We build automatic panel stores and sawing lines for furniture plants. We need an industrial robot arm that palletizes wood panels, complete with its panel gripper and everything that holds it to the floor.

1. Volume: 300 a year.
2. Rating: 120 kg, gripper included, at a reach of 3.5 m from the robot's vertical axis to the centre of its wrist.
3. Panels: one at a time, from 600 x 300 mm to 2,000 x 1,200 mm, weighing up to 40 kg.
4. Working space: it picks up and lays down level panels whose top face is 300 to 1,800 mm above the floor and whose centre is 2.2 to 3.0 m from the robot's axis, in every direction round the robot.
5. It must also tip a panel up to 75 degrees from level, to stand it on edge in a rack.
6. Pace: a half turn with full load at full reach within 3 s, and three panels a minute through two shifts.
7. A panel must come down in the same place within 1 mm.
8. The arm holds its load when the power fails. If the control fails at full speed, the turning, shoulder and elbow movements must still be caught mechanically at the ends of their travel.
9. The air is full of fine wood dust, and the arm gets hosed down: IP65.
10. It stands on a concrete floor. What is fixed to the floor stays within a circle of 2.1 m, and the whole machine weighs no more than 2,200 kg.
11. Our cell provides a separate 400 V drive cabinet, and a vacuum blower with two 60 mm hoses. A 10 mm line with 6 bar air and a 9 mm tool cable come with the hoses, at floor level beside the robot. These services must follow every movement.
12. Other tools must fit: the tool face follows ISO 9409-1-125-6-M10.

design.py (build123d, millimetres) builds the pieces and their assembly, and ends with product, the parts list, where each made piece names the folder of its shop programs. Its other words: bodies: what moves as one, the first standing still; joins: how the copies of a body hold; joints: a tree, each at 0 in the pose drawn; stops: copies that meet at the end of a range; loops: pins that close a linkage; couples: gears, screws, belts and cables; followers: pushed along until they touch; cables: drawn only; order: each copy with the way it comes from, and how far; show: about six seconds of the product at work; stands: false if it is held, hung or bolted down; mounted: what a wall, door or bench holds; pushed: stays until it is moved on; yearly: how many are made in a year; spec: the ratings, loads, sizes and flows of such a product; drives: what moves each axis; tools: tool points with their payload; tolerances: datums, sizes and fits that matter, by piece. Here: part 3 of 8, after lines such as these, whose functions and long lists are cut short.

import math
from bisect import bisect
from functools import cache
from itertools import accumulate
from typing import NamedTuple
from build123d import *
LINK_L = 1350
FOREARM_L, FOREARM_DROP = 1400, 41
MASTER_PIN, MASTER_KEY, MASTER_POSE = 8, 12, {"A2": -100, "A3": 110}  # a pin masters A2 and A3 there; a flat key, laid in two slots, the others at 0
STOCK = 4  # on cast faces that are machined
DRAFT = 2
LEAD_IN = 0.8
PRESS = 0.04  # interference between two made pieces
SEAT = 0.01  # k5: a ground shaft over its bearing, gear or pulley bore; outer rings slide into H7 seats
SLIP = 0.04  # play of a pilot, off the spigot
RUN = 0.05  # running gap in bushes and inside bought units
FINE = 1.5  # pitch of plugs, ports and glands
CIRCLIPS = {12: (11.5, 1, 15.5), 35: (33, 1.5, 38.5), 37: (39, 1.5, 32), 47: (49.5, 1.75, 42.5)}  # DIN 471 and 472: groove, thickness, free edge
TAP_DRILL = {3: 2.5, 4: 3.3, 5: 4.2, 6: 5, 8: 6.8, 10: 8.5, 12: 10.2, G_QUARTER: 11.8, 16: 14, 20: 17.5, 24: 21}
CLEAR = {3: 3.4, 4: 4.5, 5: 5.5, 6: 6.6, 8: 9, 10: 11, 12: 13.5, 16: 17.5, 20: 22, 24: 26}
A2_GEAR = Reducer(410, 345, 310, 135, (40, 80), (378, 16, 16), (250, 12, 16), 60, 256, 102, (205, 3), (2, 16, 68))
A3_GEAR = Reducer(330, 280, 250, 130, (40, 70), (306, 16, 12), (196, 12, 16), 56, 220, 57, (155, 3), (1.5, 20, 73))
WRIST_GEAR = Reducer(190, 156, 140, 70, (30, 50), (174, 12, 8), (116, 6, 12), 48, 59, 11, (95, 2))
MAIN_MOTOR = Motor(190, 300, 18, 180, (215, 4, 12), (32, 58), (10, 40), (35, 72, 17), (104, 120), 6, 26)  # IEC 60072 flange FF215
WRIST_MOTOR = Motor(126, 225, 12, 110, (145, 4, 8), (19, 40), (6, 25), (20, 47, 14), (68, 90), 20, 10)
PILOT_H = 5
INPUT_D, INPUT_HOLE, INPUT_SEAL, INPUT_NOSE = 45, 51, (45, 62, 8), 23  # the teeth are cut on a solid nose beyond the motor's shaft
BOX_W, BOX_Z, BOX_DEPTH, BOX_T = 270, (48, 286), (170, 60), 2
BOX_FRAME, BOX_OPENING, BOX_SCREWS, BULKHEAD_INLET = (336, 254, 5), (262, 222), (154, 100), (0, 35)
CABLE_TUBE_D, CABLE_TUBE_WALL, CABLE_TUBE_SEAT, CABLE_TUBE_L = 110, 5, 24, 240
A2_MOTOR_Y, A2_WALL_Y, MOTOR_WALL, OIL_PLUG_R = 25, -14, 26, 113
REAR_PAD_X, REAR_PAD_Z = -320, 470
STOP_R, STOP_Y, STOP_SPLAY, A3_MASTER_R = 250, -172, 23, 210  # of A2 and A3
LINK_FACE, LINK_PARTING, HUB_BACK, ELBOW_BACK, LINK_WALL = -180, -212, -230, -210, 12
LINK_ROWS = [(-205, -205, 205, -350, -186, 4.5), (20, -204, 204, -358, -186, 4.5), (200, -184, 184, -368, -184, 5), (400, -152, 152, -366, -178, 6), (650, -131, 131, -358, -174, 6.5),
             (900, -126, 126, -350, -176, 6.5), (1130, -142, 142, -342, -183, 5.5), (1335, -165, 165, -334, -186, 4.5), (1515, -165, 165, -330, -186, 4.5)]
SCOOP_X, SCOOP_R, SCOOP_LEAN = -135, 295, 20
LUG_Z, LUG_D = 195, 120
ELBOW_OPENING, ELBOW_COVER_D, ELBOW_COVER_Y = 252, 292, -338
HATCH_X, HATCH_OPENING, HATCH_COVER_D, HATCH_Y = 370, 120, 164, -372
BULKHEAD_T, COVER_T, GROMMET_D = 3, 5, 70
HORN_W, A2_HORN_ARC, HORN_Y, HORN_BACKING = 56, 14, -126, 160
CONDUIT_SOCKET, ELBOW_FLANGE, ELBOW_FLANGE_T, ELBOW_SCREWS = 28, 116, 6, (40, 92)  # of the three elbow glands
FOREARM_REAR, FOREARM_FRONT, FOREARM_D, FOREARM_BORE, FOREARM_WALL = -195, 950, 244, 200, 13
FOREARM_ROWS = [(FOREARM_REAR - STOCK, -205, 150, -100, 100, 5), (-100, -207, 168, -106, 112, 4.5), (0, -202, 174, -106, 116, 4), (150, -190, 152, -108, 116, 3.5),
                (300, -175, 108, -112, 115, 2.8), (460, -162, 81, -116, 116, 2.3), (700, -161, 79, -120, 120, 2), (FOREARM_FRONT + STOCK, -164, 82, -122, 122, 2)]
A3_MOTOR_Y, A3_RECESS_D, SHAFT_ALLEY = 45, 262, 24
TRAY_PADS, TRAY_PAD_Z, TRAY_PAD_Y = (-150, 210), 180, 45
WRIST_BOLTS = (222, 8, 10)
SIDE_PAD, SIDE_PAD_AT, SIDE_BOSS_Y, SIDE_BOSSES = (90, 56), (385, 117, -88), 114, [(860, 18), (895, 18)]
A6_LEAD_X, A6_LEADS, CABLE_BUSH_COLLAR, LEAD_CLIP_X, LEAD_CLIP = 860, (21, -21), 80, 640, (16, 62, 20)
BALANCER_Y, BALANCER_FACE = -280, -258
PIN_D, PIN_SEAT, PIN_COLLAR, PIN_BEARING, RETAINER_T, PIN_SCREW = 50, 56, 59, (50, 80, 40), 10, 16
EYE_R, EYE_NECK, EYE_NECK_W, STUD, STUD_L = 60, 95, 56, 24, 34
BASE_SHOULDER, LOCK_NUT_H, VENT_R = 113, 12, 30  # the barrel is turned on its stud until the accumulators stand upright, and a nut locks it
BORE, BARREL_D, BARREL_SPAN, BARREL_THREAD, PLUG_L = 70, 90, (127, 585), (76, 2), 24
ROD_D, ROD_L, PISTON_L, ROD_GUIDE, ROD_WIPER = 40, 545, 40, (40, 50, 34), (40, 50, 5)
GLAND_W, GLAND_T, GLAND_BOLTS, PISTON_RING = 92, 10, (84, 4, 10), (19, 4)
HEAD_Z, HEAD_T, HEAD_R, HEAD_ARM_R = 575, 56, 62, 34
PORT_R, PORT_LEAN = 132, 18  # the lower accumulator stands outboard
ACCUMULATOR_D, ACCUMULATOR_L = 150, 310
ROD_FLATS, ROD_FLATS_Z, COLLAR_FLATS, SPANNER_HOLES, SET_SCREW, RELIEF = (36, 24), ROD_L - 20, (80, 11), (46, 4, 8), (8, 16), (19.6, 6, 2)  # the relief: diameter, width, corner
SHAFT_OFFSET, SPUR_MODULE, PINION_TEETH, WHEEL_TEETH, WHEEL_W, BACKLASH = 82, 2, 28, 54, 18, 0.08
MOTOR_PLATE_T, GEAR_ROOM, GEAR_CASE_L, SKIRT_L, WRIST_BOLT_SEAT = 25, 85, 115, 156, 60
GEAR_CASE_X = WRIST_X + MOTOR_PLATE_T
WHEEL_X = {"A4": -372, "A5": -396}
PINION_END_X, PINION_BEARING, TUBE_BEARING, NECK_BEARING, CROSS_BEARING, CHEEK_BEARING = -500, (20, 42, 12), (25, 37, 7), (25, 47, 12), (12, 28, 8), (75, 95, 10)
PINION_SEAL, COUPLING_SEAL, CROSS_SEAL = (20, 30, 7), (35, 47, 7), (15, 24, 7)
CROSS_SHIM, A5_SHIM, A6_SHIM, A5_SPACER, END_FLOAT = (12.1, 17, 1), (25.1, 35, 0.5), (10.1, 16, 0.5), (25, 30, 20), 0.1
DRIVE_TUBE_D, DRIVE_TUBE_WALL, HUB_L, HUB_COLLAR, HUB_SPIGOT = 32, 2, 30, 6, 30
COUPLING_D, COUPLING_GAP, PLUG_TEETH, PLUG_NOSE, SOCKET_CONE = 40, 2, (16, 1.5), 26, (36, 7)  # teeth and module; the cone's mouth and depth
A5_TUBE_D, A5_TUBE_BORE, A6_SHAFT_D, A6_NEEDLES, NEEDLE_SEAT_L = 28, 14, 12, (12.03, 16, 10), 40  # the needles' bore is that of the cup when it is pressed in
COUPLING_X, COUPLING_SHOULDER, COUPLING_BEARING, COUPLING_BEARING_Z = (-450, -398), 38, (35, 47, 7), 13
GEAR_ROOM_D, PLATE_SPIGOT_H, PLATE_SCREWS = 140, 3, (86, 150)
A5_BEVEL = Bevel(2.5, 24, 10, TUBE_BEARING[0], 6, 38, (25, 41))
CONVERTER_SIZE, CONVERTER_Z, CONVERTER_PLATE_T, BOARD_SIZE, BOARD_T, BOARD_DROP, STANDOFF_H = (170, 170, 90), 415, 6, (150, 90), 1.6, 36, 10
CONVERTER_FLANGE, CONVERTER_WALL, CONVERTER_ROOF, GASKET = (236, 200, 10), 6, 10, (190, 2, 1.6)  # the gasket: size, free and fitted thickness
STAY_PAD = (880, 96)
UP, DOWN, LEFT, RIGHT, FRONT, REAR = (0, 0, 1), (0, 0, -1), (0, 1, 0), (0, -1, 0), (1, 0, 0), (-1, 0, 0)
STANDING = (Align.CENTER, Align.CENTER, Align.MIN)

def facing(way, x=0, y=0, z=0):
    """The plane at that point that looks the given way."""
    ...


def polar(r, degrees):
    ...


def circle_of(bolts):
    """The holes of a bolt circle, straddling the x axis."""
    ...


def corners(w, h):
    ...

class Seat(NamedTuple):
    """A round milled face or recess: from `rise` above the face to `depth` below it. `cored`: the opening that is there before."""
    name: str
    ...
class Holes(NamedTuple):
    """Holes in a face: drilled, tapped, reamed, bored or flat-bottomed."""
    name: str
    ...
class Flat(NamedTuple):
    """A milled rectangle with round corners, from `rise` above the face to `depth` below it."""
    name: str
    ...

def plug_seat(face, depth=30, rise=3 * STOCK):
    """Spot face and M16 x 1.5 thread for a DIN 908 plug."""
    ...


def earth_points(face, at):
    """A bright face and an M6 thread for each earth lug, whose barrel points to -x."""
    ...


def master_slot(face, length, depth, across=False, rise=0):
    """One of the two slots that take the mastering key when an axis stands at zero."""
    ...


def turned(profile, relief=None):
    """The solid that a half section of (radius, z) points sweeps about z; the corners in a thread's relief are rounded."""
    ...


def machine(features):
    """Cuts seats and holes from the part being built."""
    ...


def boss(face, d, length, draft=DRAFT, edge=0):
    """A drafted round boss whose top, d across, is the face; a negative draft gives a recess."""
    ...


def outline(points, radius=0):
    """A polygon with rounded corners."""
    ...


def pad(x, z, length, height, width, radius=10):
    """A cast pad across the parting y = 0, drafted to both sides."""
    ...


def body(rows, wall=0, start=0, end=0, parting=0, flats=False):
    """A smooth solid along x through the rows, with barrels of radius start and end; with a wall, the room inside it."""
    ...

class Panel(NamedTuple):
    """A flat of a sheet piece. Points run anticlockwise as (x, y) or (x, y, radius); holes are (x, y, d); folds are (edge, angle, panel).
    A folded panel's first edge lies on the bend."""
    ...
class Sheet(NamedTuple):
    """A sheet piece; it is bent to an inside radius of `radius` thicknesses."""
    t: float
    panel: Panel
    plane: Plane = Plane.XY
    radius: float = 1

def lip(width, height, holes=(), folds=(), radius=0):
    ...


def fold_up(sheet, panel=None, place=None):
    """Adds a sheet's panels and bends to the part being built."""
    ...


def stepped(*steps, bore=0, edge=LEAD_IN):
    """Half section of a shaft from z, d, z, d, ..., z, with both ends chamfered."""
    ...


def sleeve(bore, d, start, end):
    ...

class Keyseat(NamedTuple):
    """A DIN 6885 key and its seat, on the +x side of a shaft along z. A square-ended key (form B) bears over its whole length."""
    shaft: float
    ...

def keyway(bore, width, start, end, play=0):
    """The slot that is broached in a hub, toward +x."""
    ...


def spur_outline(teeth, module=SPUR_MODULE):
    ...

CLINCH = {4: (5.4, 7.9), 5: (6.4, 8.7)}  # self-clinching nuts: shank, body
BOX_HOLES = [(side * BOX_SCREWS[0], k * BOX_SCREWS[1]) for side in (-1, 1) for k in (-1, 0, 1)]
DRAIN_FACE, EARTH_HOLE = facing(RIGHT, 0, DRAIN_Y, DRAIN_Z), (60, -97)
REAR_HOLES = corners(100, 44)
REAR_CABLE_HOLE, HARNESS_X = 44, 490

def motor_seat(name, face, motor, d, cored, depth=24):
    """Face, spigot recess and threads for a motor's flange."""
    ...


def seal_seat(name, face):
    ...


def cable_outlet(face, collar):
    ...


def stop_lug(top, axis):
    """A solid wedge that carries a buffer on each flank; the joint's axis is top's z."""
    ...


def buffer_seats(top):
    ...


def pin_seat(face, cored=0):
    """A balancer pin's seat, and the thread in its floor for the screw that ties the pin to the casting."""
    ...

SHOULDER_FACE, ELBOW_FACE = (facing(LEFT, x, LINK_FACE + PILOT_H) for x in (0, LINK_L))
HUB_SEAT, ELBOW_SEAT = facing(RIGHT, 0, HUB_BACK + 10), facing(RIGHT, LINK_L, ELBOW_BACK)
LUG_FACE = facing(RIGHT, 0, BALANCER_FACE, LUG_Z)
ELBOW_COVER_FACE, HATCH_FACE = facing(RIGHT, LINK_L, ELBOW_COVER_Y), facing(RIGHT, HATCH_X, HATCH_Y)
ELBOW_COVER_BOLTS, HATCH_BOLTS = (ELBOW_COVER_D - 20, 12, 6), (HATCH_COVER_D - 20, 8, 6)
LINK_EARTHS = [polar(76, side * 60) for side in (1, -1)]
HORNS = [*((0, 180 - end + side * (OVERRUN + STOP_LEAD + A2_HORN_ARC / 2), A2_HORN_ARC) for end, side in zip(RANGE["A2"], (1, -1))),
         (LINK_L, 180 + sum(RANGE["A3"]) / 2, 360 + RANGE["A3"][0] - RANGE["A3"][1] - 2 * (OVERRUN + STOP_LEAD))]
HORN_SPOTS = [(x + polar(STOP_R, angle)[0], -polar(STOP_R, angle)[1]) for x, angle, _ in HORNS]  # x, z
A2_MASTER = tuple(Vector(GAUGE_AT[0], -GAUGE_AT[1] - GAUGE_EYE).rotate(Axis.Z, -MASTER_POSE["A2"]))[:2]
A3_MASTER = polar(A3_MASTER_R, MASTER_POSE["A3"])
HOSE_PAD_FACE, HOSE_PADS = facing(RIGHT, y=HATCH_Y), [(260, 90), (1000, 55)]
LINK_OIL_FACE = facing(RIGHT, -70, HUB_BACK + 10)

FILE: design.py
LINK_CUTS = [
    Seat("shoulder face", SHOULDER_FACE, A2_GEAR.carrier + 44, rise=STOCK, cored=150),
    Seat("A2 carrier pilot", SHOULDER_FACE, A2_GEAR.carrier, PILOT_H, cored=150, fit=True),
    Holes("A2 carrier screw holes", SHOULDER_FACE.offset(-PILOT_H), "drill", CLEAR[16], LINK_FACE - HUB_BACK, circle_of(A2_GEAR.out_bolts)),
    Seat("elbow face", ELBOW_FACE, A3_GEAR.carrier + 44, rise=STOCK, cored=120),
    Seat("A3 carrier pilot", ELBOW_FACE, A3_GEAR.carrier, PILOT_H, cored=120, fit=True),
    Holes("A3 carrier screw holes", ELBOW_FACE.offset(-PILOT_H), "drill", CLEAR[16], LINK_FACE - ELBOW_BACK + 4, circle_of(A3_GEAR.out_bolts)),
    Flat("gate face", facing(LEFT, LINK_ROWS[0][0] - 16, LINK_FACE - 4), (40, 70), 12, 52),
    Seat("mastering pad", SHOULDER_FACE, 46, rise=STOCK, at=[A2_MASTER]),
    Holes("A2 mastering hole", SHOULDER_FACE, "ream", MASTER_PIN, 10, [A2_MASTER], tip=118, spare=0),
    Holes("A3 mastering hole", facing(LEFT, LINK_L, LINK_FACE - 3), "ream", MASTER_PIN, LINK_FACE - HUB_BACK - 4, [A3_MASTER]),
    Seat("seats of the A2 carrier screws", HUB_SEAT, 31, rise=12, at=circle_of(A2_GEAR.out_bolts)),
    Seat("seats of the A3 carrier screws", ELBOW_SEAT, 27, rise=3, at=circle_of(A3_GEAR.out_bolts)),
    *earth_points(ELBOW_SEAT, LINK_EARTHS),
    *plug_seat(LINK_OIL_FACE, 34),
    Seat("balancer lug", LUG_FACE, LUG_D + 10, rise=STOCK),
    *pin_seat(LUG_FACE),
    Seat("elbow cover face", ELBOW_COVER_FACE, ELBOW_COVER_D + 12, rise=STOCK, cored=ELBOW_OPENING - 10),
    Holes("elbow cover threads", ELBOW_COVER_FACE, "tap", 6, 14, circle_of(ELBOW_COVER_BOLTS)),
    Seat("hatch face", HATCH_FACE, HATCH_COVER_D + 12, rise=STOCK, cored=HATCH_OPENING - 10),
    Holes("hatch threads", HATCH_FACE, "tap", 6, 14, circle_of(HATCH_BOLTS)),
    Seat("hose clamp pads", HOSE_PAD_FACE, 56, rise=STOCK, at=HOSE_PADS),
    Holes("hose clamp threads", HOSE_PAD_FACE, "tap", 12, 22, HOSE_PADS),
]


def ear(x, z, d, right, left):
    """A round lug on the link arm, drafted both ways from its parting."""
    lean = math.tan(math.radians(2 * DRAFT))
    r = d / 2 + lean * (left - LINK_PARTING)
    return facing(LEFT, x, 0, z).location * turned([(0, right), (r - lean * (LINK_PARTING - right), right), (r, LINK_PARTING), (d / 2, left), (0, left)])


def horn(x, angle, arc):
    """A post whose flanks point at the axis, and the web that roots it in the arm."""
    parting, inner, outer = facing(LEFT, x, LINK_PARTING).location * Rot(0, 0, angle), STOP_R - HORN_W / 2 - 6, STOP_R + HORN_W / 2
    post = [(r, side * (r * math.tan(math.radians(arc / 2)) + 1.5)) for r, side in ((inner, -1), (outer, -1), (outer, 1), (inner, 1))]
    root = post[2][1] + 3
    web = outline([(STOP_R - 115, -root - 25), (outer + 3, -root), (outer + 3, root), (STOP_R - 115, root + 25)], 12)
    with BuildPart() as part:
        extrude(parting * web, LINK_FACE - 3 - LINK_PARTING, taper=DRAFT)
        extrude(parting * web, HUB_BACK + 4 - LINK_PARTING, taper=DRAFT)
        extrude(parting * outline(post, 7), HORN_Y - LINK_PARTING, taper=DRAFT)
    return part.part


@cache
def link_arm_skin():
    with BuildPart() as skin:
        add(body(LINK_ROWS, start=LINK_ROWS[0][2], end=LINK_ROWS[-1][2], parting=LINK_PARTING))
        add(boss(facing(LEFT, SCOOP_X, HUB_BACK), 2 * SCOOP_R, 170, SCOOP_LEAN, edge=14), mode=Mode.SUBTRACT)  # the scoop in which the balancer's rod swings
        for face, gear, relief in ((SHOULDER_FACE, A2_GEAR, 190), (ELBOW_FACE, A3_GEAR, 140)):
            add(boss(face.offset(STOCK), gear.carrier + 28, 30, 10))
            add(boss(face.offset(STOCK + 1), relief, 20, -20), mode=Mode.SUBTRACT)
        add(ear(0, LUG_Z, LUG_D, BALANCER_FACE - STOCK, LINK_FACE - 2))
        for sizes in HORNS:
            add(horn(*sizes))
        add(boss(facing(LEFT, A2_MASTER[0], LINK_FACE + PILOT_H + STOCK, -A2_MASTER[1]), 30, 20, 10))
        add(ear(LINK_L + 0.9 * A3_MASTER[0], -0.9 * A3_MASTER[1], 70, HUB_BACK + 4, LINK_FACE - 3))
        add(boss(ELBOW_COVER_FACE.offset(STOCK), ELBOW_COVER_D, 70, 6))
        add(boss(HATCH_FACE.offset(STOCK), HATCH_COVER_D, 24, 15))
        for x, z in HOSE_PADS:
            add(boss(facing(RIGHT, x, HATCH_Y - STOCK, z), 44, 50, 8))
    return skin.part


@cache
def link_arm_room():
    with BuildPart() as room:
        add(body(LINK_ROWS[1:], LINK_WALL, end=LINK_ROWS[-1][2], parting=LINK_PARTING))
        add(boss(facing(LEFT, SCOOP_X, LINK_FACE + 10), 2 * SCOOP_R - 10, 220, SCOOP_LEAN), mode=Mode.SUBTRACT)  # wall behind the scoop
        add(boss(ELBOW_SEAT.offset(3), A3_GEAR.carrier + 20, 40, 50), mode=Mode.SUBTRACT)  # thick wall under the A3 carrier
        for x, z in HORN_SPOTS:
            add(boss(facing(RIGHT, x, ELBOW_BACK + 3, z), HORN_BACKING, 28, 20), mode=Mode.SUBTRACT)
        add(boss(facing(LEFT, LINK_L, ELBOW_COVER_Y + 22), 2 * LINK_ROWS[-1][2], 40), mode=Mode.SUBTRACT)
        add(boss(facing(LEFT, HATCH_X, HATCH_Y + 24), HATCH_COVER_D, 30), mode=Mode.SUBTRACT)
        add(boss(ELBOW_COVER_FACE.offset(10), ELBOW_OPENING, 50, -DRAFT))
        add(boss(HATCH_FACE.offset(10), HATCH_OPENING, 50, -DRAFT))
    return room.part


def make_link_arm():
    with BuildPart() as link_arm:
        add(link_arm_skin())
        add(link_arm_room(), mode=Mode.SUBTRACT)
        machine(LINK_CUTS)
    return link_arm.part


# ================================================================ forearm
A3_MOTOR_FACE = facing(LEFT, y=A3_MOTOR_Y)
A3_CASE_FACE = facing(RIGHT, y=LINK_FACE + A3_GEAR.flange[1])

A3_ROOM_DEPTH = A3_GEAR.thick - A3_GEAR.flange[1] + 8
FOREARM_NOSE = facing(FRONT, FOREARM_FRONT, 0, -FOREARM_DROP)
A4_MOTOR_FACE, A5_MOTOR_FACE = (facing(REAR, FOREARM_REAR, 0, side * SHAFT_OFFSET - FOREARM_DROP) for side in (1, -1))
A6_LEAD_FACE, LEAD_CLIP_FACE = (facing(RIGHT, x, -114, -FOREARM_DROP) for x in (A6_LEAD_X, LEAD_CLIP_X))
A3_LUG = facing(RIGHT, y=STOP_Y)
A3_OIL_FACES = [facing(LEFT, side * OIL_PLUG_R, A3_MOTOR_Y) for side in (-1, 1)]
WRIST_PIN_AT, WRIST_DOWEL = (0, WRIST_BOLTS[0] / 2), (8, 20)
FOREARM_EARTH_FACE = facing(REAR, FOREARM_REAR, 55, -FOREARM_DROP)
TRAY_PAD_FACE = facing(UP, z=TRAY_PAD_Z)
STAY_FACE, STAY_HOLES = facing(UP, STAY_PAD[0], 0, STAY_PAD[1]), [(-28, 0), (28, 0)]
TRAY_HOLES = [(x, side * TRAY_PAD_Y) for x in TRAY_PADS for side in (-1, 1)]
FOREARM_CUTS = [
    Seat("A3 reducer face", A3_CASE_FACE, A3_GEAR.od + 12, rise=STOCK, cored=A3_GEAR.spigot - 3 * STOCK),
    Seat("A3 reducer pilot", A3_CASE_FACE, A3_GEAR.spigot, A3_ROOM_DEPTH - 6, cored=A3_GEAR.spigot - 4 * STOCK, fit=True),
    Holes("A3 case threads", A3_CASE_FACE, "tap", 12, 28, circle_of(A3_GEAR.case_bolts)),
    Seat("A3 seal face", A3_CASE_FACE.offset(-A3_ROOM_DEPTH - 2), 80, rise=3),
    seal_seat("A3", A3_CASE_FACE.offset(-A3_ROOM_DEPTH - 2)),
    *cable_outlet(A6_LEAD_FACE, CABLE_BUSH_COLLAR),
    Seat("lead clip face", LEAD_CLIP_FACE, LEAD_CLIP[1] + 6, rise=8),
    Holes("lead clip thread", LEAD_CLIP_FACE, "tap", 6, 12),
    *buffer_seats(A3_LUG),
    Holes("A3 mastering hole", A3_LUG, "ream", MASTER_PIN, 10, [(A3_MASTER_R, 0)], tip=118, spare=0),
    *[cut for face in A3_OIL_FACES for cut in (Holes("plug thread", face, "tap", 16, 14, fine=True), Holes("oil way", face, "drill", 16 - FINE, 2 * A3_MOTOR_Y))],
    *motor_seat("A3", A3_MOTOR_FACE, MAIN_MOTOR, 250, 90, 27),
    Holes("threads for attachments", facing(LEFT, y=SIDE_BOSS_Y), "tap", 6, 10, [(x, -z) for x, z in SIDE_BOSSES]),
    Seat("wrist face", FOREARM_NOSE, FOREARM_D + 14, rise=2 * STOCK, cored=FOREARM_BORE - 3 * STOCK),
    Seat("wrist pilot", FOREARM_NOSE, FOREARM_BORE, 50, cored=FOREARM_BORE - 3 * STOCK, fit=True),
    Holes("wrist threads", FOREARM_NOSE, "tap", 10, 28, circle_of(WRIST_BOLTS)),
    Seat("coupling ways", FOREARM_NOSE, COUPLING_D + 6, 50, at=[(0, side * SHAFT_OFFSET) for side in (-1, 1)]),
    Holes("wrist pin hole", FOREARM_NOSE, "ream", WRIST_DOWEL[0], WRIST_DOWEL[1] / 2, [WRIST_PIN_AT[::-1]], tip=118, spare=0),
    Flat("rear face", facing(REAR, FOREARM_REAR, 0, -28), (220, 370), 20, rise=1.5 * STOCK),
    Holes("earth thread", FOREARM_EARTH_FACE, "tap", 6, 17),
    *[cut for name, face in (("A4", A4_MOTOR_FACE), ("A5", A5_MOTOR_FACE)) for cut in
      (Holes(f"{name} shaft hole", face, "flat", 50, 27, rise=1.5 * STOCK), *motor_seat(name, face, WRIST_MOTOR, 0, 50, 17)[1:])],
    *(Flat("hose tray pads", facing(side, 0, 67 * side[1], TRAY_PAD_Z + 13), (76, 26), 12, 68, at=[(x, 0) for x in TRAY_PADS]) for side in (LEFT, RIGHT)),
    Holes("hose tray threads", TRAY_PAD_FACE, "tap", 12, 20, TRAY_HOLES),
    Flat("hose stay pad", facing(LEFT, STAY_PAD[0], 24, STAY_PAD[1] + 13), (130, 26), 12, 48),
    Holes("hose stay threads", STAY_FACE, "tap", 10, 19, STAY_HOLES),
]


@cache
def forearm_skin():
    with BuildPart() as skin:
        add(body(FOREARM_ROWS))
        add(boss(A3_CASE_FACE.offset(STOCK), A3_GEAR.od, 90))
        add(boss(facing(LEFT, y=122), A3_RECESS_D + 34, 80, 8, edge=8))
        add(stop_lug(A3_LUG, "A3"))
        extrude(facing(LEFT, *SIDE_PAD_AT) * outline(corners(*SIDE_PAD), 8), -26, taper=-3 * DRAFT)  # pad for the rating plate
        add([boss(facing(LEFT, x, SIDE_BOSS_Y, z), 18, 20, 10) for x, z in SIDE_BOSSES])
        for x in TRAY_PADS:
            add(pad(x, TRAY_PAD_Z - 39, 40, 90, 130))
        add(pad(STAY_PAD[0], STAY_PAD[1] - 14, 100, 40, 44))
    return skin.part


@cache
def forearm_room():
    with BuildPart() as room:
        add(body(FOREARM_ROWS, FOREARM_WALL))
        split(bisect_by=facing(FRONT, FOREARM_REAR + 24))
        split(bisect_by=FOREARM_NOSE.offset(-42), keep=Keep.BOTTOM)
        add(boss(facing(LEFT, y=-SHAFT_ALLEY), A3_GEAR.od + 4, 100), mode=Mode.SUBTRACT)  # cup round the reducer
        add(boss(facing(RIGHT, y=SHAFT_ALLEY), A3_RECESS_D + 24, 100), mode=Mode.SUBTRACT)  # cup round the motor
        add(boss(facing(LEFT, STOP_R - 10, -84), 140, 24, 20), mode=Mode.SUBTRACT)  # thick wall under the stop lug
        add([boss(face, 34, 2 * A3_MOTOR_Y, 0) for face in A3_OIL_FACES], mode=Mode.SUBTRACT)  # pillars round the oil ways
        add(boss(FOREARM_NOSE.offset(10), FOREARM_BORE - 2 * STOCK, 60, 0))
        add(boss(A3_MOTOR_FACE.offset(90), A3_RECESS_D, 90 - STOCK, -DRAFT))
        add(boss(A3_MOTOR_FACE.offset(10), 100, 40, 0))
        add(boss(A3_MOTOR_FACE, INPUT_HOLE, 100, 0))
        add(boss(A3_CASE_FACE.offset(10), A3_GEAR.spigot - 2 * STOCK, A3_ROOM_DEPTH + 10, -DRAFT))
    return room.part


def make_forearm():
    with BuildPart() as forearm:
        add(forearm_skin())
        add(forearm_room(), mode=Mode.SUBTRACT)
        machine(FOREARM_CUTS)
    return forearm.part


# ================================================================ covers and boxes
def cover_face(d, bolts):
    with BuildSketch() as sketch:
        Circle(d / 2)
        Circle(GROMMET_D / 2, mode=Mode.SUBTRACT)
        with Locations(circle_of(bolts)):
            Circle(CLEAR[bolts[2]] / 2, mode=Mode.SUBTRACT)
        with Locations(corners(*ELBOW_SCREWS)):
            Circle(CLINCH[5][0] / 2, mode=Mode.SUBTRACT)
    return sketch.sketch.face()


def make_elbow_cover():
    with BuildPart() as cover:
        extrude(cover_face(ELBOW_COVER_D, ELBOW_COVER_BOLTS), COVER_T)
    return cover.part


def make_hatch_cover():
    with BuildPart() as cover:
        extrude(cover_face(HATCH_COVER_D, HATCH_BOLTS), COVER_T)
    return cover.part


def ring_gasket_face(opening, d, bolts):
    with BuildSketch() as sketch:
        Circle(d / 2)
        Circle(opening / 2, mode=Mode.SUBTRACT)
        with Locations(circle_of(bolts)):
            Circle(CLEAR[bolts[2]] / 2, mode=Mode.SUBTRACT)
    return sketch.sketch.face()


ELBOW_GASKET, HATCH_GASKET = (ELBOW_OPENING, ELBOW_COVER_D, ELBOW_COVER_BOLTS), (HATCH_OPENING, HATCH_COVER_D, HATCH_BOLTS)


def make_ring_gasket(sizes):
    with BuildPart() as gasket:
        extrude(ring_gasket_face(*sizes), GASKET[1])
    return gasket.part


CABLE_TUBE = stepped(0, CABLE_TUBE_D - 3 * SLIP, CABLE_TUBE_L, bore=CABLE_TUBE_D - 2 * CABLE_TUBE_WALL, edge=1.5)


def make_cable_tube():
    with BuildPart() as tube:
        add(turned(CABLE_TUBE))
    return tube.part


def hood_sheet(width, height, depths, holes=(), windows=()):
    """A box that is open toward z = 0, with welded corners; its face stands depths[0] off at -y and depths[1] at +y."""
    t, slope = BOX_T, math.atan2(depths[1] - depths[0], height)
    length, tilt = height / math.cos(slope), math.degrees(slope)
    face = Plane(Pos(0, 0, sum(depths) / 2) * Rot(tilt, 0, 0))
    folds = []
    for edge, (near, far), lean in ((1, depths[::-1], -1), (3, depths, 1)):
        down = Vector(-lean * math.sin(slope), math.cos(slope))
        a, b = (Vector(x, 0) + down * (depth - t * math.cos(slope)) for x, depth in ((0, near), (length, far)))
        folds.append((edge, -90, Panel([(0, 0), (length, 0), (b.X, b.Y), (a.X, a.Y)])))
    folds += [(0, tilt - 90, lip(width, depths[0] - t * math.cos(slope))), (2, -tilt - 90, lip(width, depths[1] - t * math.cos(slope)))]
    return Sheet(t, Panel(corners(width, length), holes, folds, windows), face)


MOTOR_SOCKET_AT, MOTOR_SOCKET, DATA_SOCKET_AT, DATA_SOCKET = (-40, 0), (112, 70), (85, 0), 23
MOTOR_SOCKET_HOLES, DATA_SOCKET_HOLES = corners(MOTOR_SOCKET[0] + 20, MOTOR_SOCKET[1]), corners(DATA_SOCKET + 8, DATA_SOCKET + 8)
PLUG_SCREWS, PLUG_EARS = [(side * (MOTOR_SOCKET[0] / 2 + 11), 0) for side in (-1, 1)], (26, 36)  # the plug's hood is locked by two screws
CONNECTOR_BOX = hood_sheet(BOX_W, BOX_Z[1] - BOX_Z[0], BOX_DEPTH[::-1], [(*DATA_SOCKET_AT, DATA_SOCKET + 1)], [[(x + MOTOR_SOCKET_AT[0], y) for x, y in corners(*MOTOR_SOCKET)]])
SOCKET_FACE = CONNECTOR_BOX.plane.offset(BOX_T)
SOCKET_HOLES = [(x + at[0], y) for at, holes in ((MOTOR_SOCKET_AT, MOTOR_SOCKET_HOLES), (DATA_SOCKET_AT, DATA_SOCKET_HOLES)) for x, y in holes]
CONNECTOR_BOX_CUTS = [Holes("holes for the clinch nuts", SOCKET_FACE, "drill", CLINCH[4][0], BOX_T + 1, SOCKET_HOLES)]


def make_connector_box():
    with BuildPart() as box:
        fold_up(CONNECTOR_BOX)
        machine(CONNECTOR_BOX_CUTS)
    return box.part


BOX_RIM = Panel([(*p, 8) for p in corners(*BOX_FRAME[:2])], [(*p, CLEAR[6]) for p in BOX_HOLES])
BOX_FRAME_SHEET, BOX_GASKET = (Sheet(t, BOX_RIM._replace(windows=[corners(*BOX_OPENING)])) for t in (BOX_FRAME[2], GASKET[1]))
BULKHEAD = Sheet(BULKHEAD_T, BOX_RIM._replace(holes=[*BOX_RIM.holes, (*EARTH_HOLE, CLEAR[6]), (*BULKHEAD_INLET, GROMMET_D)]))


def make_flat_sheet(sheet):
    with BuildPart() as piece:
        fold_up(sheet)
    return piece.part


def plug_ears():
    with BuildSketch() as ears:
        SlotCenterToCenter(2 * PLUG_SCREWS[1][0], 16)
        with Locations(PLUG_SCREWS):
            Circle(3, mode=Mode.SUBTRACT)
    return ears.sketch


def make_motor_socket():
    w, h = MOTOR_SOCKET
    with BuildPart() as socket:
        with BuildSketch():
            RectangleRounded(w + 32, h + 16, 5)
            with Locations(MOTOR_SOCKET_HOLES):
                Circle(CLEAR[4] / 2, mode=Mode.SUBTRACT)
        extrude(amount=4)
        with BuildSketch(Plane.XY.offset(-14)):
            RectangleRounded(w - 2, h - 2, 6)
        extrude(amount=52)
        extrude(Pos(0, 0, 4) * plug_ears(), PLUG_EARS[0] - 4)
        with BuildSketch(Plane.XY.offset(38)), GridLocations(17, 17, 6, 3):
            Circle(4)
        extrude(amount=-14, mode=Mode.SUBTRACT)
    return socket.part


def make_data_socket():
    with BuildPart() as socket:
        with BuildSketch():
            RectangleRounded(DATA_SOCKET + 18, DATA_SOCKET + 18, 4)
            with Locations(DATA_SOCKET_HOLES):
                Circle(CLEAR[4] / 2, mode=Mode.SUBTRACT)
        extrude(amount=4)
        add(sleeve(0, DATA_SOCKET, -14, 28))
        add(sleeve(0, DATA_SOCKET - 4, 16, 28), mode=Mode.SUBTRACT)
    return socket.part


# Both plugs lead their cables down the box's face, under the column's sweep and inside the tow arm's.
MOTOR_OUTLET, DATA_OUTLET = (0, 70, 72), (0, 48, 50)


def make_motor_plug():
    w, h = MOTOR_SOCKET
    with BuildPart() as plug:
        with BuildSketch(Plane.XY.offset(PLUG_EARS[0])):
            RectangleRounded(w + 6, h + 6, 9)
        extrude(amount=87)
        fillet(plug.edges().group_by(Axis.Z)[-1], 8)
        add(facing(LEFT, z=MOTOR_OUTLET[2]).location * turned(stepped(h / 2, 50, h / 2 + 14, 44, MOTOR_OUTLET[1], edge=3)))
        extrude(Pos(0, 0, PLUG_EARS[0]) * plug_ears(), PLUG_EARS[1] - PLUG_EARS[0])
        with Locations(PLUG_SCREWS):
            Hole(CLEAR[6] / 2)
        with BuildSketch():
            RectangleRounded(w - 2, h - 2, 6)
        extrude(amount=38, mode=Mode.SUBTRACT)
    return plug.part


def make_data_plug():
    with BuildPart() as plug:
        add(turned(stepped(12, DATA_SOCKET + 6, 34, DATA_SOCKET + 2, 64, edge=2)))
        add(facing(LEFT, z=DATA_OUTLET[2]).location * turned(stepped(0, 20, DATA_OUTLET[1], edge=2)))
        add(sleeve(0, DATA_SOCKET, 0, 28), mode=Mode.SUBTRACT)
    return plug.part


# The converter box is drawn as seen from behind the robot, y down.
CONVERTER_RISE = REAR_PAD_Z - CONVERTER_Z
CONVERTER_HOLES = corners(CONVERTER_FLANGE[0] - 22, CONVERTER_FLANGE[1] - 70)
BOARD_HOLES = corners(BOARD_SIZE[0] - 10, BOARD_SIZE[1] - 10)
STANDOFFS = [(x, y + BOARD_DROP) for x, y in BOARD_HOLES]
DATA_INLET = (44, -10)
GLAND_FACE = facing(UP, *DATA_INLET, CONVERTER_SIZE[2] - 2)
BOX_VENT_FACE, BOX_VENTS = Plane(Pos(CONVERTER_SIZE[0] / 2 + CONVERTER_WALL) * Rot(0, -DRAFT, 0) * facing(FRONT, z=40).location), [(-22, 0), (22, 0)]
BOX_VENT_CUTS = [Holes("vent threads", BOX_VENT_FACE, "tap", 16, CONVERTER_WALL + 4, BOX_VENTS, rise=1, fine=True)]
CONVERTER_COVER_CUTS = [Flat("gasket recess", facing(DOWN), (GASKET[0] + 1,) * 2, 16, GASKET[2]), Seat("gland seat", GLAND_FACE, 31, rise=STOCK),
                        Holes("gland thread", GLAND_FACE, "tap", 16, CONVERTER_ROOF + 2, fine=True), Holes("screw holes", facing(DOWN), "drill", CLEAR[6], CONVERTER_FLANGE[2] + 1, CONVERTER_HOLES)]
CONVERTER_PLATE = Sheet(CONVERTER_PLATE_T, Panel([(*p, 12) for p in corners(*CONVERTER_FLANGE[:2])],
                                                 [(0, -CONVERTER_RISE, REAR_CABLE_HOLE), *((x, y - CONVERTER_RISE, CLEAR[6]) for x, y in REAR_HOLES)]))
CONVERTER_PLATE_CUTS = [Holes("cover threads", facing(UP, z=CONVERTER_PLATE_T), "tap", 6, CONVERTER_PLATE_T + 2.5, CONVERTER_HOLES),
                        Holes("standoff threads", facing(UP, z=CONVERTER_PLATE_T), "tap", 3, CONVERTER_PLATE_T + 2, STANDOFFS)]


def make_converter_plate():
    with BuildPart() as plate:
        fold_up(CONVERTER_PLATE)
        machine(CONVERTER_PLATE_CUTS)
    return plate.part


def converter_skin(stock=0):
    (w, h, depth), (flange_w, flange_h, t) = CONVERTER_SIZE, CONVERTER_FLANGE
    with BuildPart() as skin:
        extrude(Pos(0, 0, -stock) * outline(corners(flange_w + 2 * stock, flange_h + 2 * stock), 12), t + stock, taper=DRAFT if stock else 0)
        extrude(outline(corners(w + 2 * CONVERTER_WALL, h + 2 * CONVERTER_WALL), 16), depth, taper=DRAFT)
    return skin.part


def converter_room():
    with BuildPart() as room:
        extrude(Pos(0, 0, -STOCK) * outline(corners(*CONVERTER_SIZE[:2]), 10), CONVERTER_SIZE[2] - CONVERTER_ROOF + STOCK, taper=DRAFT)
    return room.part


def make_converter_cover():
    with BuildPart() as cover:
        add(converter_skin())
        add(converter_room(), mode=Mode.SUBTRACT)
        machine(CONVERTER_COVER_CUTS + BOX_VENT_CUTS)
    return cover.part


def gasket_face():
    with BuildSketch() as sketch:
        RectangleRounded(GASKET[0], GASKET[0], 16)
        RectangleRounded(*CONVERTER_SIZE[:2], 10, mode=Mode.SUBTRACT)
    return sketch.sketch.face()


def make_converter_gasket():
    with BuildPart() as gasket:
        extrude(gasket_face(), GASKET[1])
    return gasket.part


def make_resolver_board():
    with BuildPart() as board:
        with BuildSketch():
            Rectangle(*BOARD_SIZE)
            with Locations(BOARD_HOLES):
                Circle(1.6, mode=Mode.SUBTRACT)
        extrude(amount=BOARD_T)
    return board.part


def make_standoff():
    with BuildPart() as standoff:
        with BuildSketch():
            RegularPolygon(2.75, 6, major_radius=False)
        extrude(amount=STANDOFF_H)
        add(sleeve(0, 3, -CONVERTER_PLATE_T, 0))
        add(sleeve(0, 3, STANDOFF_H - 7, STANDOFF_H), mode=Mode.SUBTRACT)
    return standoff.part


# ================================================================ counterbalance, along z from its rear pivot
PIN_GAP = BALANCER_FACE - BALANCER_Y - PIN_BEARING[2] / 2
PIN_END = PIN_GAP + PIN_BEARING[2]
BALANCER_PIN = stepped(-PIN_SEAT, PIN_D + 2 * PRESS, 0, PIN_COLLAR, PIN_GAP, PIN_D, PIN_END - 0.3, bore=CLEAR[PIN_SCREW])


def make_balancer_pin():
    with BuildPart() as pin:
        add(turned(BALANCER_PIN))
    return pin.part


RETAINER = stepped(0, PIN_COLLAR, PIN_GAP, PIN_BEARING[1] + 12, RETAINER_T, bore=CLEAR[PIN_SCREW])


def make_pin_retainer():
    """Clamps the bearing's inner ring; its rim keeps the eye on the outer ring."""
    with BuildPart() as retainer:
        add(turned(RETAINER))
    return retainer.part


EYE_LOCK_FACE = facing(LEFT, EYE_NECK - 20, EYE_NECK_W / 2, PIN_BEARING[2] / 2)
EYE_CUTS = [Seat("bearing seat", facing(UP, z=PIN_BEARING[2]), PIN_BEARING[1] - PRESS, PIN_BEARING[2] + 1, cored=PIN_BEARING[1] - 2 * STOCK, fit=True),
            Holes("stud thread", facing(FRONT, EYE_NECK, 0, PIN_BEARING[2] / 2), "tap", STUD, STUD_L + 5), Holes("set screw thread", EYE_LOCK_FACE, "tap", SET_SCREW[0], SET_SCREW[1] + 5)]


def eye_outline():
    with BuildSketch() as sketch:
        Circle(EYE_R)
        Rectangle(EYE_NECK, EYE_NECK_W, align=(Align.MIN, Align.CENTER))
        fillet(sketch.vertices().filter_by_position(Axis.X, 1, EYE_R - 1), 14)
    return sketch.sketch.face()


def make_balancer_eye():
    with BuildPart() as eye:
        extrude(eye_outline(), PIN_BEARING[2], UP)
        machine(EYE_CUTS)
    return eye.part


def stud(z, way, length=STUD_L):
    """Half section of a threaded stud with its relief, from the tip to the shoulder at z."""
    r = STUD / 2
    return [(0, z + way * length), (r - 2, z + way * length), (r, z + way * (length - 2)), (r, z + way * RELIEF[1]), (RELIEF[0] / 2, z + way * RELIEF[1]), (RELIEF[0] / 2, z)]


PLUG_R, PLUG_END, BASE_STUD_L = BARREL_THREAD[0] / 2, BARREL_SPAN[0] + PLUG_L, BASE_SHOULDER - EYE_NECK + STUD_L
CYLINDER_BASE = [*stud(BASE_SHOULDER, -1, BASE_STUD_L), (BARREL_D / 2 - 2, BASE_SHOULDER), (BARREL_D / 2, BASE_SHOULDER + 2), (BARREL_D / 2, BARREL_SPAN[0]), (PLUG_R - 1.6, BARREL_SPAN[0]),
                 (PLUG_R - 1.6, BARREL_SPAN[0] + 5), (PLUG_R, BARREL_SPAN[0] + 5), (PLUG_R, PLUG_END - 1.5), (PLUG_R - 1.5, PLUG_END), (0, PLUG_END)]
VENT_FACE = facing(DOWN, 0, VENT_R, BASE_SHOULDER)
CYLINDER_BASE_CUTS = [Holes("breather thread", VENT_FACE, "tap", 5, 7), Holes("vent", VENT_FACE, "drill", TAP_DRILL[5], PLUG_END - BASE_SHOULDER + 1),
                      Flat("spanner flats", facing(DOWN, z=BASE_SHOULDER), (24, 70), 10.5, COLLAR_FLATS[1], at=[(side * (COLLAR_FLATS[0] / 2 + 12), 0) for side in (-1, 1)])]
BARREL_CORE = PLUG_R - 0.54 * BARREL_THREAD[1]
BARREL = [*stepped(BARREL_SPAN[0], BARREL_D, BARREL_SPAN[1], bore=BORE)[1:], (BORE / 2, PLUG_END + 14), (BARREL_CORE, PLUG_END + 6), (BARREL_CORE, PLUG_END + 2),
          (PLUG_R, PLUG_END + 2), (PLUG_R, BARREL_SPAN[0])]
ROD = [*stud(0, -1), (ROD_D / 2 - 1, 0), (ROD_D / 2, 3), (ROD_D / 2, ROD_L - 3), (ROD_D / 2 - 1, ROD_L), *stud(ROD_L, 1)[::-1]]
ROD_CUTS = [Flat("spanner flat", facing(side, side[0] * ROD_FLATS[0] / 2, 0, ROD_FLATS_Z), (ROD_D, ROD_FLATS[1]), 6.5, rise=3) for side in (FRONT, REAR)]
PISTON_GROOVE, GUIDE_GROOVE, PISTON_D = (BORE - 10, 22, 28), (BORE - 3, 6, 16), BORE - 0.4  # the grooves: bottom, from, to
PISTON = [*stepped(0, PISTON_D, *(size for bottom, start, end in (GUIDE_GROOVE, PISTON_GROOVE) for size in (start, bottom, end, PISTON_D)), PISTON_L)[:-1],
          (STUD / 2 + 2, PISTON_L), (STUD / 2 + 1, PISTON_L - 1), (STUD / 2 + 1, PISTON_L - 6), (0, PISTON_L - 6)]  # recess for the O-ring that seals the rod's thread
PISTON_LOCK_FACE = facing(FRONT, GUIDE_GROOVE[0] / 2, 0, sum(GUIDE_GROOVE[1:]) / 2)  # under the guide strip
PISTON_CUTS = [Holes("rod thread", facing(UP, z=PISTON_L), "tap", STUD, PISTON_L + 7), Holes("spanner holes", facing(DOWN), "drill", SPANNER_HOLES[2], 12, circle_of(SPANNER_HOLES)),
               Holes("set screw thread", PISTON_LOCK_FACE, "tap", SET_SCREW[0], 26)]


def make_cylinder_base():
    with BuildPart() as base:
        add(turned(CYLINDER_BASE, RELIEF))
        machine(CYLINDER_BASE_CUTS)
    return base.part


def make_cylinder_barrel():
    with BuildPart() as tube:
        add(turned(BARREL))
    return tube.part


def make_piston_rod():
    with BuildPart() as rod:
        add(turned(ROD, RELIEF))
        machine(ROD_CUTS)
    return rod.part


def make_piston():
    with BuildPart() as piston:
        add(turned(PISTON))
        machine(PISTON_CUTS)
    return piston.part


def make_guide_ring():
    bottom, start, end = GUIDE_GROOVE
    with BuildPart() as ring:
        add(sleeve(bottom, BORE - RUN, start, end - 0.2))
        with Locations((0, BORE / 2)):  # its gap
            Box(2, 12, 2 * PISTON_L, mode=Mode.SUBTRACT)
    return ring.part


PORTS = [polar(PORT_R, angle) for angle in (180 + PORT_LEAN, -PORT_LEAN)]
HEAD_SOCKET = BARREL_SPAN[1] - HEAD_Z
HEAD_TIPS = [Plane(Vector(*port, 34) + Vector(port).normalized() * (HEAD_ARM_R - 4), x_dir=UP, z_dir=(*port, 0)) for port in PORTS]
HEAD_CUTS = [Seat("barrel socket", facing(DOWN), BARREL_D + 0.2, HEAD_SOCKET),
             Holes("oil ways", facing(DOWN, z=HEAD_SOCKET), "drill", 6, 26, [(30.5 * x / PORT_R, -30.5 * y / PORT_R) for x, y in PORTS]),
             Holes("accumulator ports", facing(DOWN), "tap", STUD, 28, [(x, -y) for x, y in PORTS], fine=True),
             Holes("rod hole", facing(UP, z=HEAD_T), "flat", ROD_D + 2, HEAD_T - HEAD_SOCKET + 1),
             Holes("rod guide seat", facing(UP, z=HEAD_T), "bore", ROD_GUIDE[1], ROD_GUIDE[2] + 8),
             Holes("gland threads", facing(UP, z=HEAD_T), "tap", GLAND_BOLTS[2], 18, circle_of(GLAND_BOLTS))]
HEAD_SPOT_FACES = [Seat("seat of the sealing ring", tip, 31, rise=STOCK) for tip in HEAD_TIPS]
HEAD_DRILLINGS = [hole for tip in HEAD_TIPS for hole in (Holes("plug thread", tip, "tap", 12, 15, fine=True), Holes("cross drilling", tip, "drill", 12 - FINE, PORT_R + HEAD_ARM_R - 34, tip=118))]


def head_outline():
    reach = PORT_R + HEAD_ARM_R - 2
    with BuildSketch() as sketch:
        Circle(HEAD_R)
        for x, y in PORTS:
            add(Rot(0, 0, math.degrees(math.atan2(y, x))) * outline([(0, -HEAD_ARM_R), (reach, -HEAD_ARM_R), (reach, HEAD_ARM_R), (0, HEAD_ARM_R)]))
        fillet([v for v in sketch.vertices() if abs(v.Y) > 1], 16)
    return sketch.sketch.face()


def make_cylinder_head():
    with BuildPart() as head:
        extrude(head_outline(), HEAD_T, UP)
        machine(HEAD_CUTS + HEAD_SPOT_FACES + HEAD_DRILLINGS)
    return head.part


ROD_GLAND = Sheet(GLAND_T, Panel([(*p, 12) for p in corners(GLAND_W, GLAND_W)], [(0, 0, ROD_D + 2), *((*p, CLEAR[GLAND_BOLTS[2]]) for p in circle_of(GLAND_BOLTS))]))
ROD_GLAND_CUTS = [Seat("wiper seat", facing(UP, z=GLAND_T), *ROD_WIPER[1:], cored=ROD_D + 2, fit=True)]


def make_rod_gland():
    """Holds guide bush and rod seal in the head against the oil, and carries the wiper."""
    with BuildPart() as gland:
        fold_up(ROD_GLAND)
        machine(ROD_GLAND_CUTS)
    return gland.part


def make_accumulator():
    r = ACCUMULATOR_D / 2
    with BuildPart() as accumulator:
        with Locations((0, 0, 40)):
            Cylinder(r, ACCUMULATOR_L - 56, align=STANDING)
        fillet(accumulator.edges().filter_by(GeomType.CIRCLE), r - 8)
        add(turned(stepped(-20, STUD, 0, 42, ACCUMULATOR_L - 30, 30, ACCUMULATOR_L, edge=1.5)))
    return accumulator.part


def make_pressure_gauge():
    with BuildPart() as gauge:
        add(turned(stepped(-12, 12, 0, 18, 16)))
        with Locations(facing(LEFT, z=34)):
            Cylinder(21, 26)
    return gauge.part


# ================================================================ wrist drive: shafts and spur stages
# Each drive shaft is straightened, balanced and clamped rigidly to its pinion, whose two bearings carry it into the forearm with the wrist.
# Its rear end then stands in the motor's hole, and the motor's toothed socket plugs on and centres it.
PINION_HUB_X = PINION_END_X + HUB_L
MOTOR_HUB_X = FOREARM_REAR - FOREARM_L + WRIST_MOTOR.shaft[1]
DRIVE_SPAN = (MOTOR_HUB_X + COUPLING_GAP + PLUG_NOSE + HUB_COLLAR, PINION_END_X - COUPLING_GAP)
DRIVE_TUBE_L = DRIVE_SPAN[1] - DRIVE_SPAN[0] - 2 * (HUB_L + HUB_COLLAR)
SHAFT_HUB = stepped(0, WRIST_MOTOR.shaft[0], HUB_L, DRIVE_TUBE_D, HUB_L + HUB_COLLAR, DRIVE_TUBE_D - 2 * DRIVE_TUBE_WALL - SLIP, HUB_L + HUB_COLLAR + HUB_SPIGOT)
HUB_KEY = Keyseat(WRIST_MOTOR.shaft[0], *WRIST_MOTOR.key, HUB_L / 2)
PINIONS = [(-SHAFT_OFFSET, 0), (SHAFT_OFFSET, 0)]


def make_drive_tube():
    with BuildPart() as tube:
        Cylinder(DRIVE_TUBE_D / 2, DRIVE_TUBE_L, align=STANDING)
        Hole(DRIVE_TUBE_D / 2 - DRIVE_TUBE_WALL)
    return tube.part


def keyed_bore(start, end, play=0):
    """Cuts the bore for a wrist motor's shaft from the part being built."""
    add([sleeve(0, WRIST_MOTOR.shaft[0] + play, start, end), keyway(WRIST_MOTOR.shaft[0], WRIST_MOTOR.key[0], start, end)], mode=Mode.SUBTRACT)


def make_clamp_coupling():
    """Its slit and its sunk screws are left off."""
    with BuildPart() as coupling:
        add(turned(stepped(-HUB_L - COUPLING_GAP, COUPLING_D, HUB_L)))
        keyed_bore(-HUB_L - COUPLING_GAP, HUB_L)
    return coupling.part


def make_coupling_socket():
    """From the end of the motor's shaft at z = 0: a clamp hub behind, the toothed socket and its lead-in cone ahead."""
    mouth, depth = SOCKET_CONE
    with BuildPart() as socket:
        add(turned(stepped(-HUB_L, COUPLING_D, PLUG_NOSE)))
        keyed_bore(-HUB_L, 0)
        extrude(spur_outline(*PLUG_TEETH), PLUG_NOSE, UP, mode=Mode.SUBTRACT)
        add(boss(facing(UP, z=PLUG_NOSE), mouth, depth, -50), mode=Mode.SUBTRACT)
    return socket.part


def make_coupling_plug():
    """From the end of the drive shaft at z = 0; the teeth are crowned and pointed."""
    with BuildPart() as plug:
        add(turned(stepped(-HUB_COLLAR, DRIVE_TUBE_D, HUB_L)))
        extrude(Pos(0, 0, -HUB_COLLAR) * spur_outline(*PLUG_TEETH), PLUG_NOSE, DOWN)
        keyed_bore(0, HUB_L, -SEAT)
    return plug.part


MOTOR_PLATE_FRONT, MOTOR_PLATE_REAR = facing(UP, z=MOTOR_PLATE_T), facing(DOWN, z=-PILOT_H)
COUPLING_WAY, COUPLING_SEAL_R, COUPLING_SEAT_L = COUPLING_SHOULDER + 5, COUPLING_SEAL[1] / 2, COUPLING_BEARING_Z + COUPLING_BEARING[2]
PLATE_GROOVE, COUPLING_GROOVE = ((CIRCLIPS[d][0], COUPLING_BEARING_Z - CIRCLIPS[d][1] - 0.1, COUPLING_BEARING_Z) for d in COUPLING_BEARING[1::-1])  # bottom, from, to
MOTOR_PLATE = [(COUPLING_WAY / 2, COUPLING_SEAT_L), (COUPLING_SEAL_R, COUPLING_SEAT_L), (COUPLING_SEAL_R, LEAD_IN), (COUPLING_SEAL_R + LEAD_IN, 0),
               (WRIST_MOTOR.spigot / 2, 0), (WRIST_MOTOR.spigot / 2, LEAD_IN - PILOT_H), (WRIST_MOTOR.spigot / 2 + LEAD_IN, -PILOT_H),
               *stepped(-PILOT_H, FOREARM_BORE - 3 * SLIP, 0, FOREARM_D, MOTOR_PLATE_T, GEAR_ROOM_D - SLIP, MOTOR_PLATE_T + PLATE_SPIGOT_H, bore=COUPLING_WAY)[1:]]

MOTOR_PLATE_CUTS = [
    Seat("gaps in the spigot", MOTOR_PLATE_FRONT, PINION_BEARING[1] + 10, rise=PLATE_SPIGOT_H, at=PINIONS),
    Holes("pinion bearing seats", MOTOR_PLATE_FRONT, "bore", PINION_BEARING[1], PINION_BEARING[2], PINIONS),
    Holes("inner ring reliefs", MOTOR_PLATE_FRONT, "flat", 34, PINION_BEARING[2] + 1, PINIONS),
    Holes("pinion ways", MOTOR_PLATE_FRONT, "flat", 25, MOTOR_PLATE_T, PINIONS),
    Holes("seal ways", MOTOR_PLATE_REAR, "flat", 42, PILOT_H, PINIONS),
    Holes("pinion seal seats", facing(DOWN), "bore", *PINION_SEAL[1:], PINIONS),
    Holes("wrist screw holes", MOTOR_PLATE_FRONT, "drill", CLEAR[10], MOTOR_PLATE_T + 1, circle_of(WRIST_BOLTS)),
    Holes("dowel holes", MOTOR_PLATE_FRONT, "ream", WRIST_DOWEL[0], MOTOR_PLATE_T + 1, [WRIST_PIN_AT]),
    Holes("motor threads", MOTOR_PLATE_REAR, "tap", 8, 17, circle_of(WRIST_MOTOR.bolts)),
    Holes("plate screw holes", MOTOR_PLATE_REAR, "drill", CLEAR[6], PILOT_H + MOTOR_PLATE_T + 1, corners(*PLATE_SCREWS)),
]


def make_motor_plate():
    with BuildPart() as plate:
        add(turned(MOTOR_PLATE))
        add(sleeve(0, *PLATE_GROOVE), mode=Mode.SUBTRACT)
        machine(MOTOR_PLATE_CUTS)
    return plate.part


GEAR_ROOM_FLOOR = facing(DOWN, z=GEAR_ROOM)
SKIRT_R = WRIST_GEAR.od / 2 + 3
GEAR_CASE = [(29, GEAR_ROOM), (GEAR_ROOM_D / 2, GEAR_ROOM), (GEAR_ROOM_D / 2, LEAD_IN), (GEAR_ROOM_D / 2 + LEAD_IN, 0),
             (FOREARM_D / 2 - 1, 0), (FOREARM_D / 2, 1), (FOREARM_D / 2, SKIRT_L - 3), (FOREARM_D / 2 - 3, SKIRT_L), (SKIRT_R, SKIRT_L),
             (SKIRT_R, GEAR_CASE_L + PILOT_H), (WRIST_GEAR.carrier / 2 + LEAD_IN, GEAR_CASE_L + PILOT_H), (WRIST_GEAR.carrier / 2, GEAR_CASE_L + PILOT_H - LEAD_IN),
             (WRIST_GEAR.carrier / 2, GEAR_CASE_L), (29, GEAR_CASE_L)]
GEAR_CASE_OIL_FACE = facing(RIGHT, 0, STOCK - FOREARM_D / 2, 40)
GEAR_CASE_CUTS = [
    Seat("pinion rooms", facing(DOWN), SPUR_MODULE * (PINION_TEETH + 4), GEAR_ROOM, at=PINIONS),
    Holes("pinion bearing seats", GEAR_ROOM_FLOOR, "bore", PINION_BEARING[1], PINION_BEARING[2] + 0.3, PINIONS),
    Holes("carrier screw holes", GEAR_ROOM_FLOOR, "drill", CLEAR[12], GEAR_CASE_L - GEAR_ROOM + 1, circle_of(WRIST_GEAR.out_bolts)),
    Holes("dowel holes", facing(DOWN, *WRIST_PIN_AT), "ream", WRIST_DOWEL[0], WRIST_DOWEL[1] / 2),
    Holes("wrist screw holes", facing(DOWN), "drill", CLEAR[10], WRIST_BOLT_SEAT + 1, circle_of(WRIST_BOLTS)),
    Holes("plate threads", facing(DOWN), "tap", 6, 18, corners(*PLATE_SCREWS)),
    Holes("wrist screw wells", facing(UP, z=SKIRT_L), "flat", 17.5, SKIRT_L - WRIST_BOLT_SEAT, circle_of(WRIST_BOLTS)),
    master_slot(facing(UP, -WRIST_BOLTS[0] / 2, 0, SKIRT_L), 44, 8),
    *plug_seat(GEAR_CASE_OIL_FACE, 52, STOCK),
]


def make_gear_case():
    with BuildPart() as case:
        add(turned(GEAR_CASE))
        machine(GEAR_CASE_CUTS)
    return case.part


PINION_KEY = Keyseat(WRIST_MOTOR.shaft[0], *WRIST_MOTOR.key, PINION_END_X + HUB_L / 2)
PINION_TIP, WHEEL_TIP = (SPUR_MODULE * (teeth + 2) for teeth in (PINION_TEETH, WHEEL_TEETH))
WHEEL_BORE = {"A4": WRIST_GEAR.bore - SEAT, "A5": TUBE_BEARING[0] - SEAT}


def pinion_span(axis):
    return WHEEL_X[axis] - 2, WHEEL_X[axis] + WHEEL_W + 2


def pinion_blank(axis, tip=PINION_TIP, stock=0):
    (bore, _, width), (start, end), front = PINION_BEARING, pinion_span(axis), GEAR_CASE_X + GEAR_ROOM
    return stepped(PINION_END_X, WRIST_MOTOR.shaft[0] + stock, PINION_HUB_X, bore + SEAT + stock, GEAR_CASE_X, 26, start, tip, end, 26, front, bore + SEAT + stock, front + width - 1)


def make_pinion(axis):
    start, end = pinion_span(axis)
    with BuildPart() as pinion:
        add(turned(pinion_blank(axis, 28)))
        extrude(Pos(0, 0, start) * spur_outline(PINION_TEETH), end - start, UP)
        add(PINION_KEY.slot(), mode=Mode.SUBTRACT)
    return pinion.part


def make_spur_wheel(axis):
    with BuildPart() as wheel:
        extrude(spur_outline(WHEEL_TEETH), WHEEL_W, UP)
        Hole(WHEEL_BORE[axis] / 2)
        chamfer(wheel.edges(Select.LAST).filter_by(GeomType.CIRCLE), LEAD_IN)
        add(keyway(WHEEL_BORE[axis], 6, 0, WHEEL_W), mode=Mode.SUBTRACT)
    return wheel.part


SLEEVE_X, NECK_BEARING_X = WHEEL_X["A4"] - 2, -A5_BEVEL.span[1] - A5_SHIM[2] - A5_SPACER[2] - NECK_BEARING[2]
REAR_BEARING_X, KEY_L = SLEEVE_X + 4.6, 12
NEEDLES_X = (-A5_BEVEL.span[0] - NEEDLE_SEAT_L, -A5_BEVEL.span[0] - A6_NEEDLES[2] - 1)
# The bevels' thrust goes by shim, spacer and inner ring into the hollow shaft, and by its shoulder, rear bearing and a bore circlip into the A4 reducer.
A5_TUBE_STEPS = (WHEEL_X["A5"] - 1, TUBE_BEARING[0] + SEAT, REAR_BEARING_X + TUBE_BEARING[2], A5_TUBE_D, NECK_BEARING_X, TUBE_BEARING[0] + SEAT, -A5_BEVEL.span[0])
NEEDLE_SEAT_R = A6_NEEDLES[1] / 2 - SEAT  # ground to N6: the press closes each drawn cup to its size
NEEDLE_SEAT = [(NEEDLE_SEAT_R + 0.5, -A5_BEVEL.span[0]), (NEEDLE_SEAT_R, -A5_BEVEL.span[0] - 0.5), (NEEDLE_SEAT_R, NEEDLES_X[0]), (A5_TUBE_BORE / 2, NEEDLES_X[0])]
